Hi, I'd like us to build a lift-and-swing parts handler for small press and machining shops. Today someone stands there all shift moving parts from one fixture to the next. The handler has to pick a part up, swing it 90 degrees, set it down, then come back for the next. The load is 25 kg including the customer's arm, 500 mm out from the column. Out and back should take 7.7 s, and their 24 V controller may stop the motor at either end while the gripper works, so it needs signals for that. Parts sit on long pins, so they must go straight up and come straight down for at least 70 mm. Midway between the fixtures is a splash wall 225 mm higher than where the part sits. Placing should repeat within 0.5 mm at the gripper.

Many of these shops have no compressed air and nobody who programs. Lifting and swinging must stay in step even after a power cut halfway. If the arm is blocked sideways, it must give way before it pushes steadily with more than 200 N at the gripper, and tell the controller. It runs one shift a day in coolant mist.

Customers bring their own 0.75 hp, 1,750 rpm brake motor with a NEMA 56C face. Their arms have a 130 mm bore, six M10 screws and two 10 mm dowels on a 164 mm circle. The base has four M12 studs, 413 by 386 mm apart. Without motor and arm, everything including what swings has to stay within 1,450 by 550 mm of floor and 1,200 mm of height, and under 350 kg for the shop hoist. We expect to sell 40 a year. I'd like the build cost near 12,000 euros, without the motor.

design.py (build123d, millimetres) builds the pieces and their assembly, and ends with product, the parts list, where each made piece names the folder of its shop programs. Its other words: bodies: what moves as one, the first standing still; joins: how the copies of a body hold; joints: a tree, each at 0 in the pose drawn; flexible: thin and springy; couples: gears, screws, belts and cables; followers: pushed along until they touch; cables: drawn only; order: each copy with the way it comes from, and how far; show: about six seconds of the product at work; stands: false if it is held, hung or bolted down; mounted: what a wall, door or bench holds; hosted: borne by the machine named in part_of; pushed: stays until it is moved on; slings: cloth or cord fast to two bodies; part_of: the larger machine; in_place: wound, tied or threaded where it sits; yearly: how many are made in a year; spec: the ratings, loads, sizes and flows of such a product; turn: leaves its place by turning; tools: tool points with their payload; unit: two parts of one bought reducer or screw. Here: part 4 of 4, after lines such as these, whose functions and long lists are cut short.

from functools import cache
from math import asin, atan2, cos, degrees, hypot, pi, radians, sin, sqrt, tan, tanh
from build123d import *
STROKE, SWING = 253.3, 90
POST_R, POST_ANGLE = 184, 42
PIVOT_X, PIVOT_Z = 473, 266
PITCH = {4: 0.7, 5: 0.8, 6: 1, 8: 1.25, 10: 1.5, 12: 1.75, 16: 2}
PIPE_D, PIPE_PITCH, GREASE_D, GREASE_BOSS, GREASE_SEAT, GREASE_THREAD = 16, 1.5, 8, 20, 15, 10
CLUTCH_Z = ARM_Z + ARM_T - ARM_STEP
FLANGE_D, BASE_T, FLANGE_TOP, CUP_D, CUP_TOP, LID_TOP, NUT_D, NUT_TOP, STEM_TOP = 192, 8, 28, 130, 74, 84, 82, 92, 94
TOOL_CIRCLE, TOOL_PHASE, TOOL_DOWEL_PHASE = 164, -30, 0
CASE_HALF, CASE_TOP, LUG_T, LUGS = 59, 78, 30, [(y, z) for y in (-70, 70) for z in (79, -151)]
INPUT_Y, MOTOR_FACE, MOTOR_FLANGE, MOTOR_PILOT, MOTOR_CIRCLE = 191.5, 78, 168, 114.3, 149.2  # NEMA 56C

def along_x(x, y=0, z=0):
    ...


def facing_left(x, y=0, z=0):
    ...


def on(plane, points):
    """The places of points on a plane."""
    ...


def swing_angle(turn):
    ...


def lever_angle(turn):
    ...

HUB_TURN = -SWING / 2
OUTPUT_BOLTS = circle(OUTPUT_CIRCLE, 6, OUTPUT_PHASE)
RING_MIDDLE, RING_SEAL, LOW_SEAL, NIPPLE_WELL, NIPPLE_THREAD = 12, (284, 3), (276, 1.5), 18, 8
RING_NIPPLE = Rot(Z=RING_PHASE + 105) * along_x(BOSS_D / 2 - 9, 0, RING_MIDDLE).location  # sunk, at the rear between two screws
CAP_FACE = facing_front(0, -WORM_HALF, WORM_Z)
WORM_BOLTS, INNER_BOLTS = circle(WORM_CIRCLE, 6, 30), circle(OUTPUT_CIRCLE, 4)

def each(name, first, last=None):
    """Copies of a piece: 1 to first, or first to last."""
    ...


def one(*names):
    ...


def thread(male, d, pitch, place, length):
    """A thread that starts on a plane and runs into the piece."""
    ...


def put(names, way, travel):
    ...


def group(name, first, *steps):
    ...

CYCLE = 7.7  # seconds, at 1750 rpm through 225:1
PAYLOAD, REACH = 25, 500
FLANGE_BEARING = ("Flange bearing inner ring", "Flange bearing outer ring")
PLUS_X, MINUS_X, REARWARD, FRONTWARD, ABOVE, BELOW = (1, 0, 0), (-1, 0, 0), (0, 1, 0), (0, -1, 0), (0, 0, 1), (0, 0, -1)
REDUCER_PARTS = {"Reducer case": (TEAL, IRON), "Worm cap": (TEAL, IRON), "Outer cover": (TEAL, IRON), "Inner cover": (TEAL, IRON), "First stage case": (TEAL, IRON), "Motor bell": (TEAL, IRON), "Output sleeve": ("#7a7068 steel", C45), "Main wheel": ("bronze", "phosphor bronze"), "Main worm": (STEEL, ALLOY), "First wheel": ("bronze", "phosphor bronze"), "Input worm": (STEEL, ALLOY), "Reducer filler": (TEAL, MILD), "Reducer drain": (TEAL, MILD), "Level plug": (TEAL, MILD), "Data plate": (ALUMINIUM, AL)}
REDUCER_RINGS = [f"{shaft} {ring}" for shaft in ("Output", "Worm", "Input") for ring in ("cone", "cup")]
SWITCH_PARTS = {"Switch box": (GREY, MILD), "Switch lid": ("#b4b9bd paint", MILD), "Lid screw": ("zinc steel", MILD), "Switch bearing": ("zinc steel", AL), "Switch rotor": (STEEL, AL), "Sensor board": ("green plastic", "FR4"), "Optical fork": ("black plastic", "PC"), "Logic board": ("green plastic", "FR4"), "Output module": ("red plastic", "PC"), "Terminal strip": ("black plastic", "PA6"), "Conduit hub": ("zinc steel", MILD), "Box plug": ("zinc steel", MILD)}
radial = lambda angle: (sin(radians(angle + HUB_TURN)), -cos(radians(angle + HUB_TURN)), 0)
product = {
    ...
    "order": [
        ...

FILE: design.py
        # Each cam goes in on a cradle that is screwed to its window's pad, and lies on it until the camshaft is through.
        {"put": one("Lift cam"), "turn": {"at": [PIVOT_X, -50, 360], "axis": PLUS_X, "angle": 30}, "path": [[0, 0, -23], [0, -12, -6], [-18, 0, 0], [0, -200, 0]]},  # it is rolled up onto the lever's roller
        {"put": one("Swing cam"), "path": [[0, 0, -70], [0, -200, 0]]},
        group("camshaft", one("Camshaft"), put(each("Key", 2), ABOVE, 20)),
        put(["@camshaft"], PLUS_X, 700), put(each("Cam pin", 2), FRONTWARD, 140),
        put(one("Bearing cone", "Bearing cup"), MINUS_X, 70), put(["Bearing cone-2", "Bearing cup-2"], PLUS_X, 340),
        group("cartridge", one("Eccentric cartridge"), put(one("Shim"), PLUS_X, 60), put(one("Spigot O-ring"), PLUS_X, 60)),
        put(["@cartridge"], MINUS_X, 60), put(each("Slot washer", 6), MINUS_X, 10), put(each("Cartridge screw", 6), MINUS_X, 35),  # locked once the ribs press the rollers by 0.02
        group("carrier", one("Bearing carrier"), put(one("Shaft seal"), MINUS_X, 40), put(one("Cup shim"), MINUS_X, 30), put(["Spigot O-ring-2"], MINUS_X, 40)),  # the shim is right when the ribs press the rollers alike in both rests
        put(["@carrier"], PLUS_X, 340), put(each("Flange dowel", 2), PLUS_X, 60), put(each("Flange screw", 4), PLUS_X, 40),
        group("collar", one("Collar keeper"), put(one("Lift collar"), ABOVE, 20)), group("column", one("Column"), put(one("Column dowel"), ABOVE, 20)),
        {"put": ["@collar"], "path": [[0, -70, 0], [0, 0, 80], [0, -220, 0]]}, put(["@column"], ABOVE, 492), put(one("Collar screw"), BELOW, 130),
        group("post", one("Post bracket"), put(each("Turret dowel", 2, 3), BELOW, 30), put(one("Guide post"), ABOVE, 50), put(one("Post screw"), BELOW, 60)),
        put(["@post"], ABOVE, 40), put(each("Bracket screw", 3), ABOVE, 70),
        group("bellows", one("Bellows", "Lower cuff", "Upper cuff"), put(one("Band clamp"), BELOW, 20), put(["Band clamp-2"], ABOVE, 20)), put(["@bellows"], ABOVE, 202),
        group("arm", one("Guide arm"), put(one("Ball bushing"), BELOW, 100), put(each("Bushing screw", 4), BELOW, 35), put(one("Cuff ring"), BELOW, 20), put(each("Cuff screw", 4), BELOW, 40), put(one("Clutch dowel", "Clutch diamond pin"), ABOVE, 40)),
        put(["@arm"], ABOVE, 410),
        group("clutch base", one("Clutch base"), put(one("Base dowel", "Base diamond pin"), ABOVE, 20)),
        group("clutch", one("Tool flange"), put(one("Clutch hub"), BELOW, 100), put(one(*FLANGE_BEARING), BELOW, 25), put(each("Flange bearing screw", 8), BELOW, 35), put(["@clutch base"], BELOW, 20)),
        put(["@clutch"], ABOVE, 30), put(one("Clutch screw"), ABOVE, 140), put(each("Clutch ball", 6), ABOVE, 70),  # the collar screw is tightened now, as the arm's dowel holds the column
        put(one("Pressure plate"), ABOVE, 60), put(one("Disc spring stack"), ABOVE, 60), put(one("Spring cover"), ABOVE, 40), put(one("Clutch nut"), ABOVE, 20), put(one("Nut lock screw"), radial(POST_ANGLE + 180 - HUB_TURN), 25),
        put(one("Switch plate"), ABOVE, 20), put(each("Plate screw", 2), ABOVE, 25), put(one("Limit switch", "Limit plunger"), ABOVE, 20), put(each("Limit screw", 2), ABOVE, 60),
        put(one("Post cap"), ABOVE, 20), put(["Post screw-2"], ABOVE, 60),
        put(each("Cover dowel", 2) + one("Grease way plug"), FRONTWARD, 25), put(each("Cover gasket", 2), FRONTWARD, 20), put(one("Column cover", "Drive cover"), FRONTWARD, 20), put(each("Cover screw", 8) + each("Drive cover screw", 8), FRONTWARD, 25),
        put(one("Hatch gasket"), PLUS_X, 20), put(one("Hatch cover"), PLUS_X, 20), put(each("Hatch bolt", 10), PLUS_X, 25),
        put(one("Sight glass", "Sight window"), FRONTWARD, 20), put(one("Drain plug"), REARWARD, 25), put(["Drain plug-2"], BELOW, 25),
        put(one("Breather", "Filler plug", "Grease nipple"), ABOVE, 20), put(each("Port plug", 3), REARWARD, 20), put(each("Port plug", 4, 5), MINUS_X, 20),
        put(one("Adapter plate"), PLUS_X, 290), put(each("Flange screw", 5, 8), PLUS_X, 40), put(["Key-3"], ABOVE, 20),
        group("reducer", one(*REDUCER_PARTS) + [copy for name in REDUCER_RINGS for copy in each(name, 2)], put(each("Reducer bolt", 6), FRONTWARD, 35), put(each("Reducer bolt", 7, 10), MINUS_X, 35), put(each("Reducer bolt", 11, 12) + each("Standoff", 4), PLUS_X, 35)),
        put(["@reducer"], PLUS_X, 260), *[{"put": [f"Reducer screw-{k + 1}"], "path": [[48, 0, 0], [0, 0, z]]} for k, (y, z) in enumerate(LUGS)],
        group("bracket", one("Bracket upright"), put(one("Bracket shelf"), ABOVE, 20), put(each("Bracket cheek", 2), BELOW, 150)),
        put(["@bracket"], PLUS_X, 60), put(each("Slot washer", 7, 10), PLUS_X, 10), put(each("Upright screw", 4), PLUS_X, 30),
        group("camshaft pulley", one("Camshaft pulley"), put(one("Pulley set screw"), BELOW, 20)), put(one("Pulley key"), ABOVE, 8), put(["@camshaft pulley"], PLUS_X, 120),
        group("cam switch", [copy for name in SWITCH_PARTS for copy in each(name, 4 if name in ("Lid screw", "Optical fork", "Output module") else 1)], put(one("Switch key"), ABOVE, 10), put(one("Switch pulley"), MINUS_X, 45), put(["Pulley set screw-2"], BELOW, 35)),
        put(["@cam switch"], ABOVE, 30), put(each("Shelf screw", 4), ABOVE, 15),
        {"put": one("Timing belt"), "in_place": "wound"},  # an endless belt, slipped over both pulleys while the switch is loose and the bracket low in its slots
        group("guard", one("Belt guard"), put(one("Guard end"), MINUS_X, 20)), put(["@guard"], ABOVE, 120), put(each("Shelf screw", 5, 6), ABOVE, 15),
        put(one("Pulley guard"), PLUS_X, 240), put(each("Shelf screw", 7, 8), BELOW, 15),
        put(one("Spare clamp"), ABOVE, 220), put(one("Spare bellows"), ABOVE, 520),
        put(each("Foot stud", 4), ABOVE, 30), put(each("Foot nut", 4), ABOVE, 60),
    ],
    "show": [{"move": {"camshaft": turn, "lever": lever_angle(turn), "swing": swing_angle(turn)}, "seconds": CYCLE / 90, "steady": True} for turn in range(4, 361, 4)],
    "stands": False,
    "part_of": "transfer station",
    "mounted": one("Housing") + each("Foot stud", 4),
    "spec": {
        "grams": 290000,
        "volts": 24,
        "mates": [["Motor bell-1", f"PCD {MOTOR_CIRCLE}"], ["Tool flange-1", f"PCD {TOOL_CIRCLE}"]],
        "loads": [{"on": "Tool flange-1", "newtons": 10 * PAYLOAD, "way": BELOW, "at": [-REACH, 0, CLUTCH_Z + FLANGE_TOP]}],
        "work": [{"drive": "lever", "by": "motor", "out": "lift", "travel": STROKE, "newtons": 10 * PAYLOAD, "rated": 700000}],  # 0.75 hp gives 410 N m at the camshaft, and this at the lever where the cam is steepest
    },
}
product["pieces"]["Reducer case"]["threads"] = [thread(False, 8, PITCH[8], place, 18) for place in on(CAP_FACE, WORM_BOLTS) + on(along_x(CASE_HALF), OUTPUT_BOLTS) + on(facing_left(-CASE_HALF), INNER_BOLTS)]
product["pieces"]["Slewing outer ring"]["threads"] = [thread(False, GREASE_D, 1, RING_NIPPLE, NIPPLE_THREAD)]
product["pieces"]["Motor bell"]["inside"] = "#3c5f88 paint"
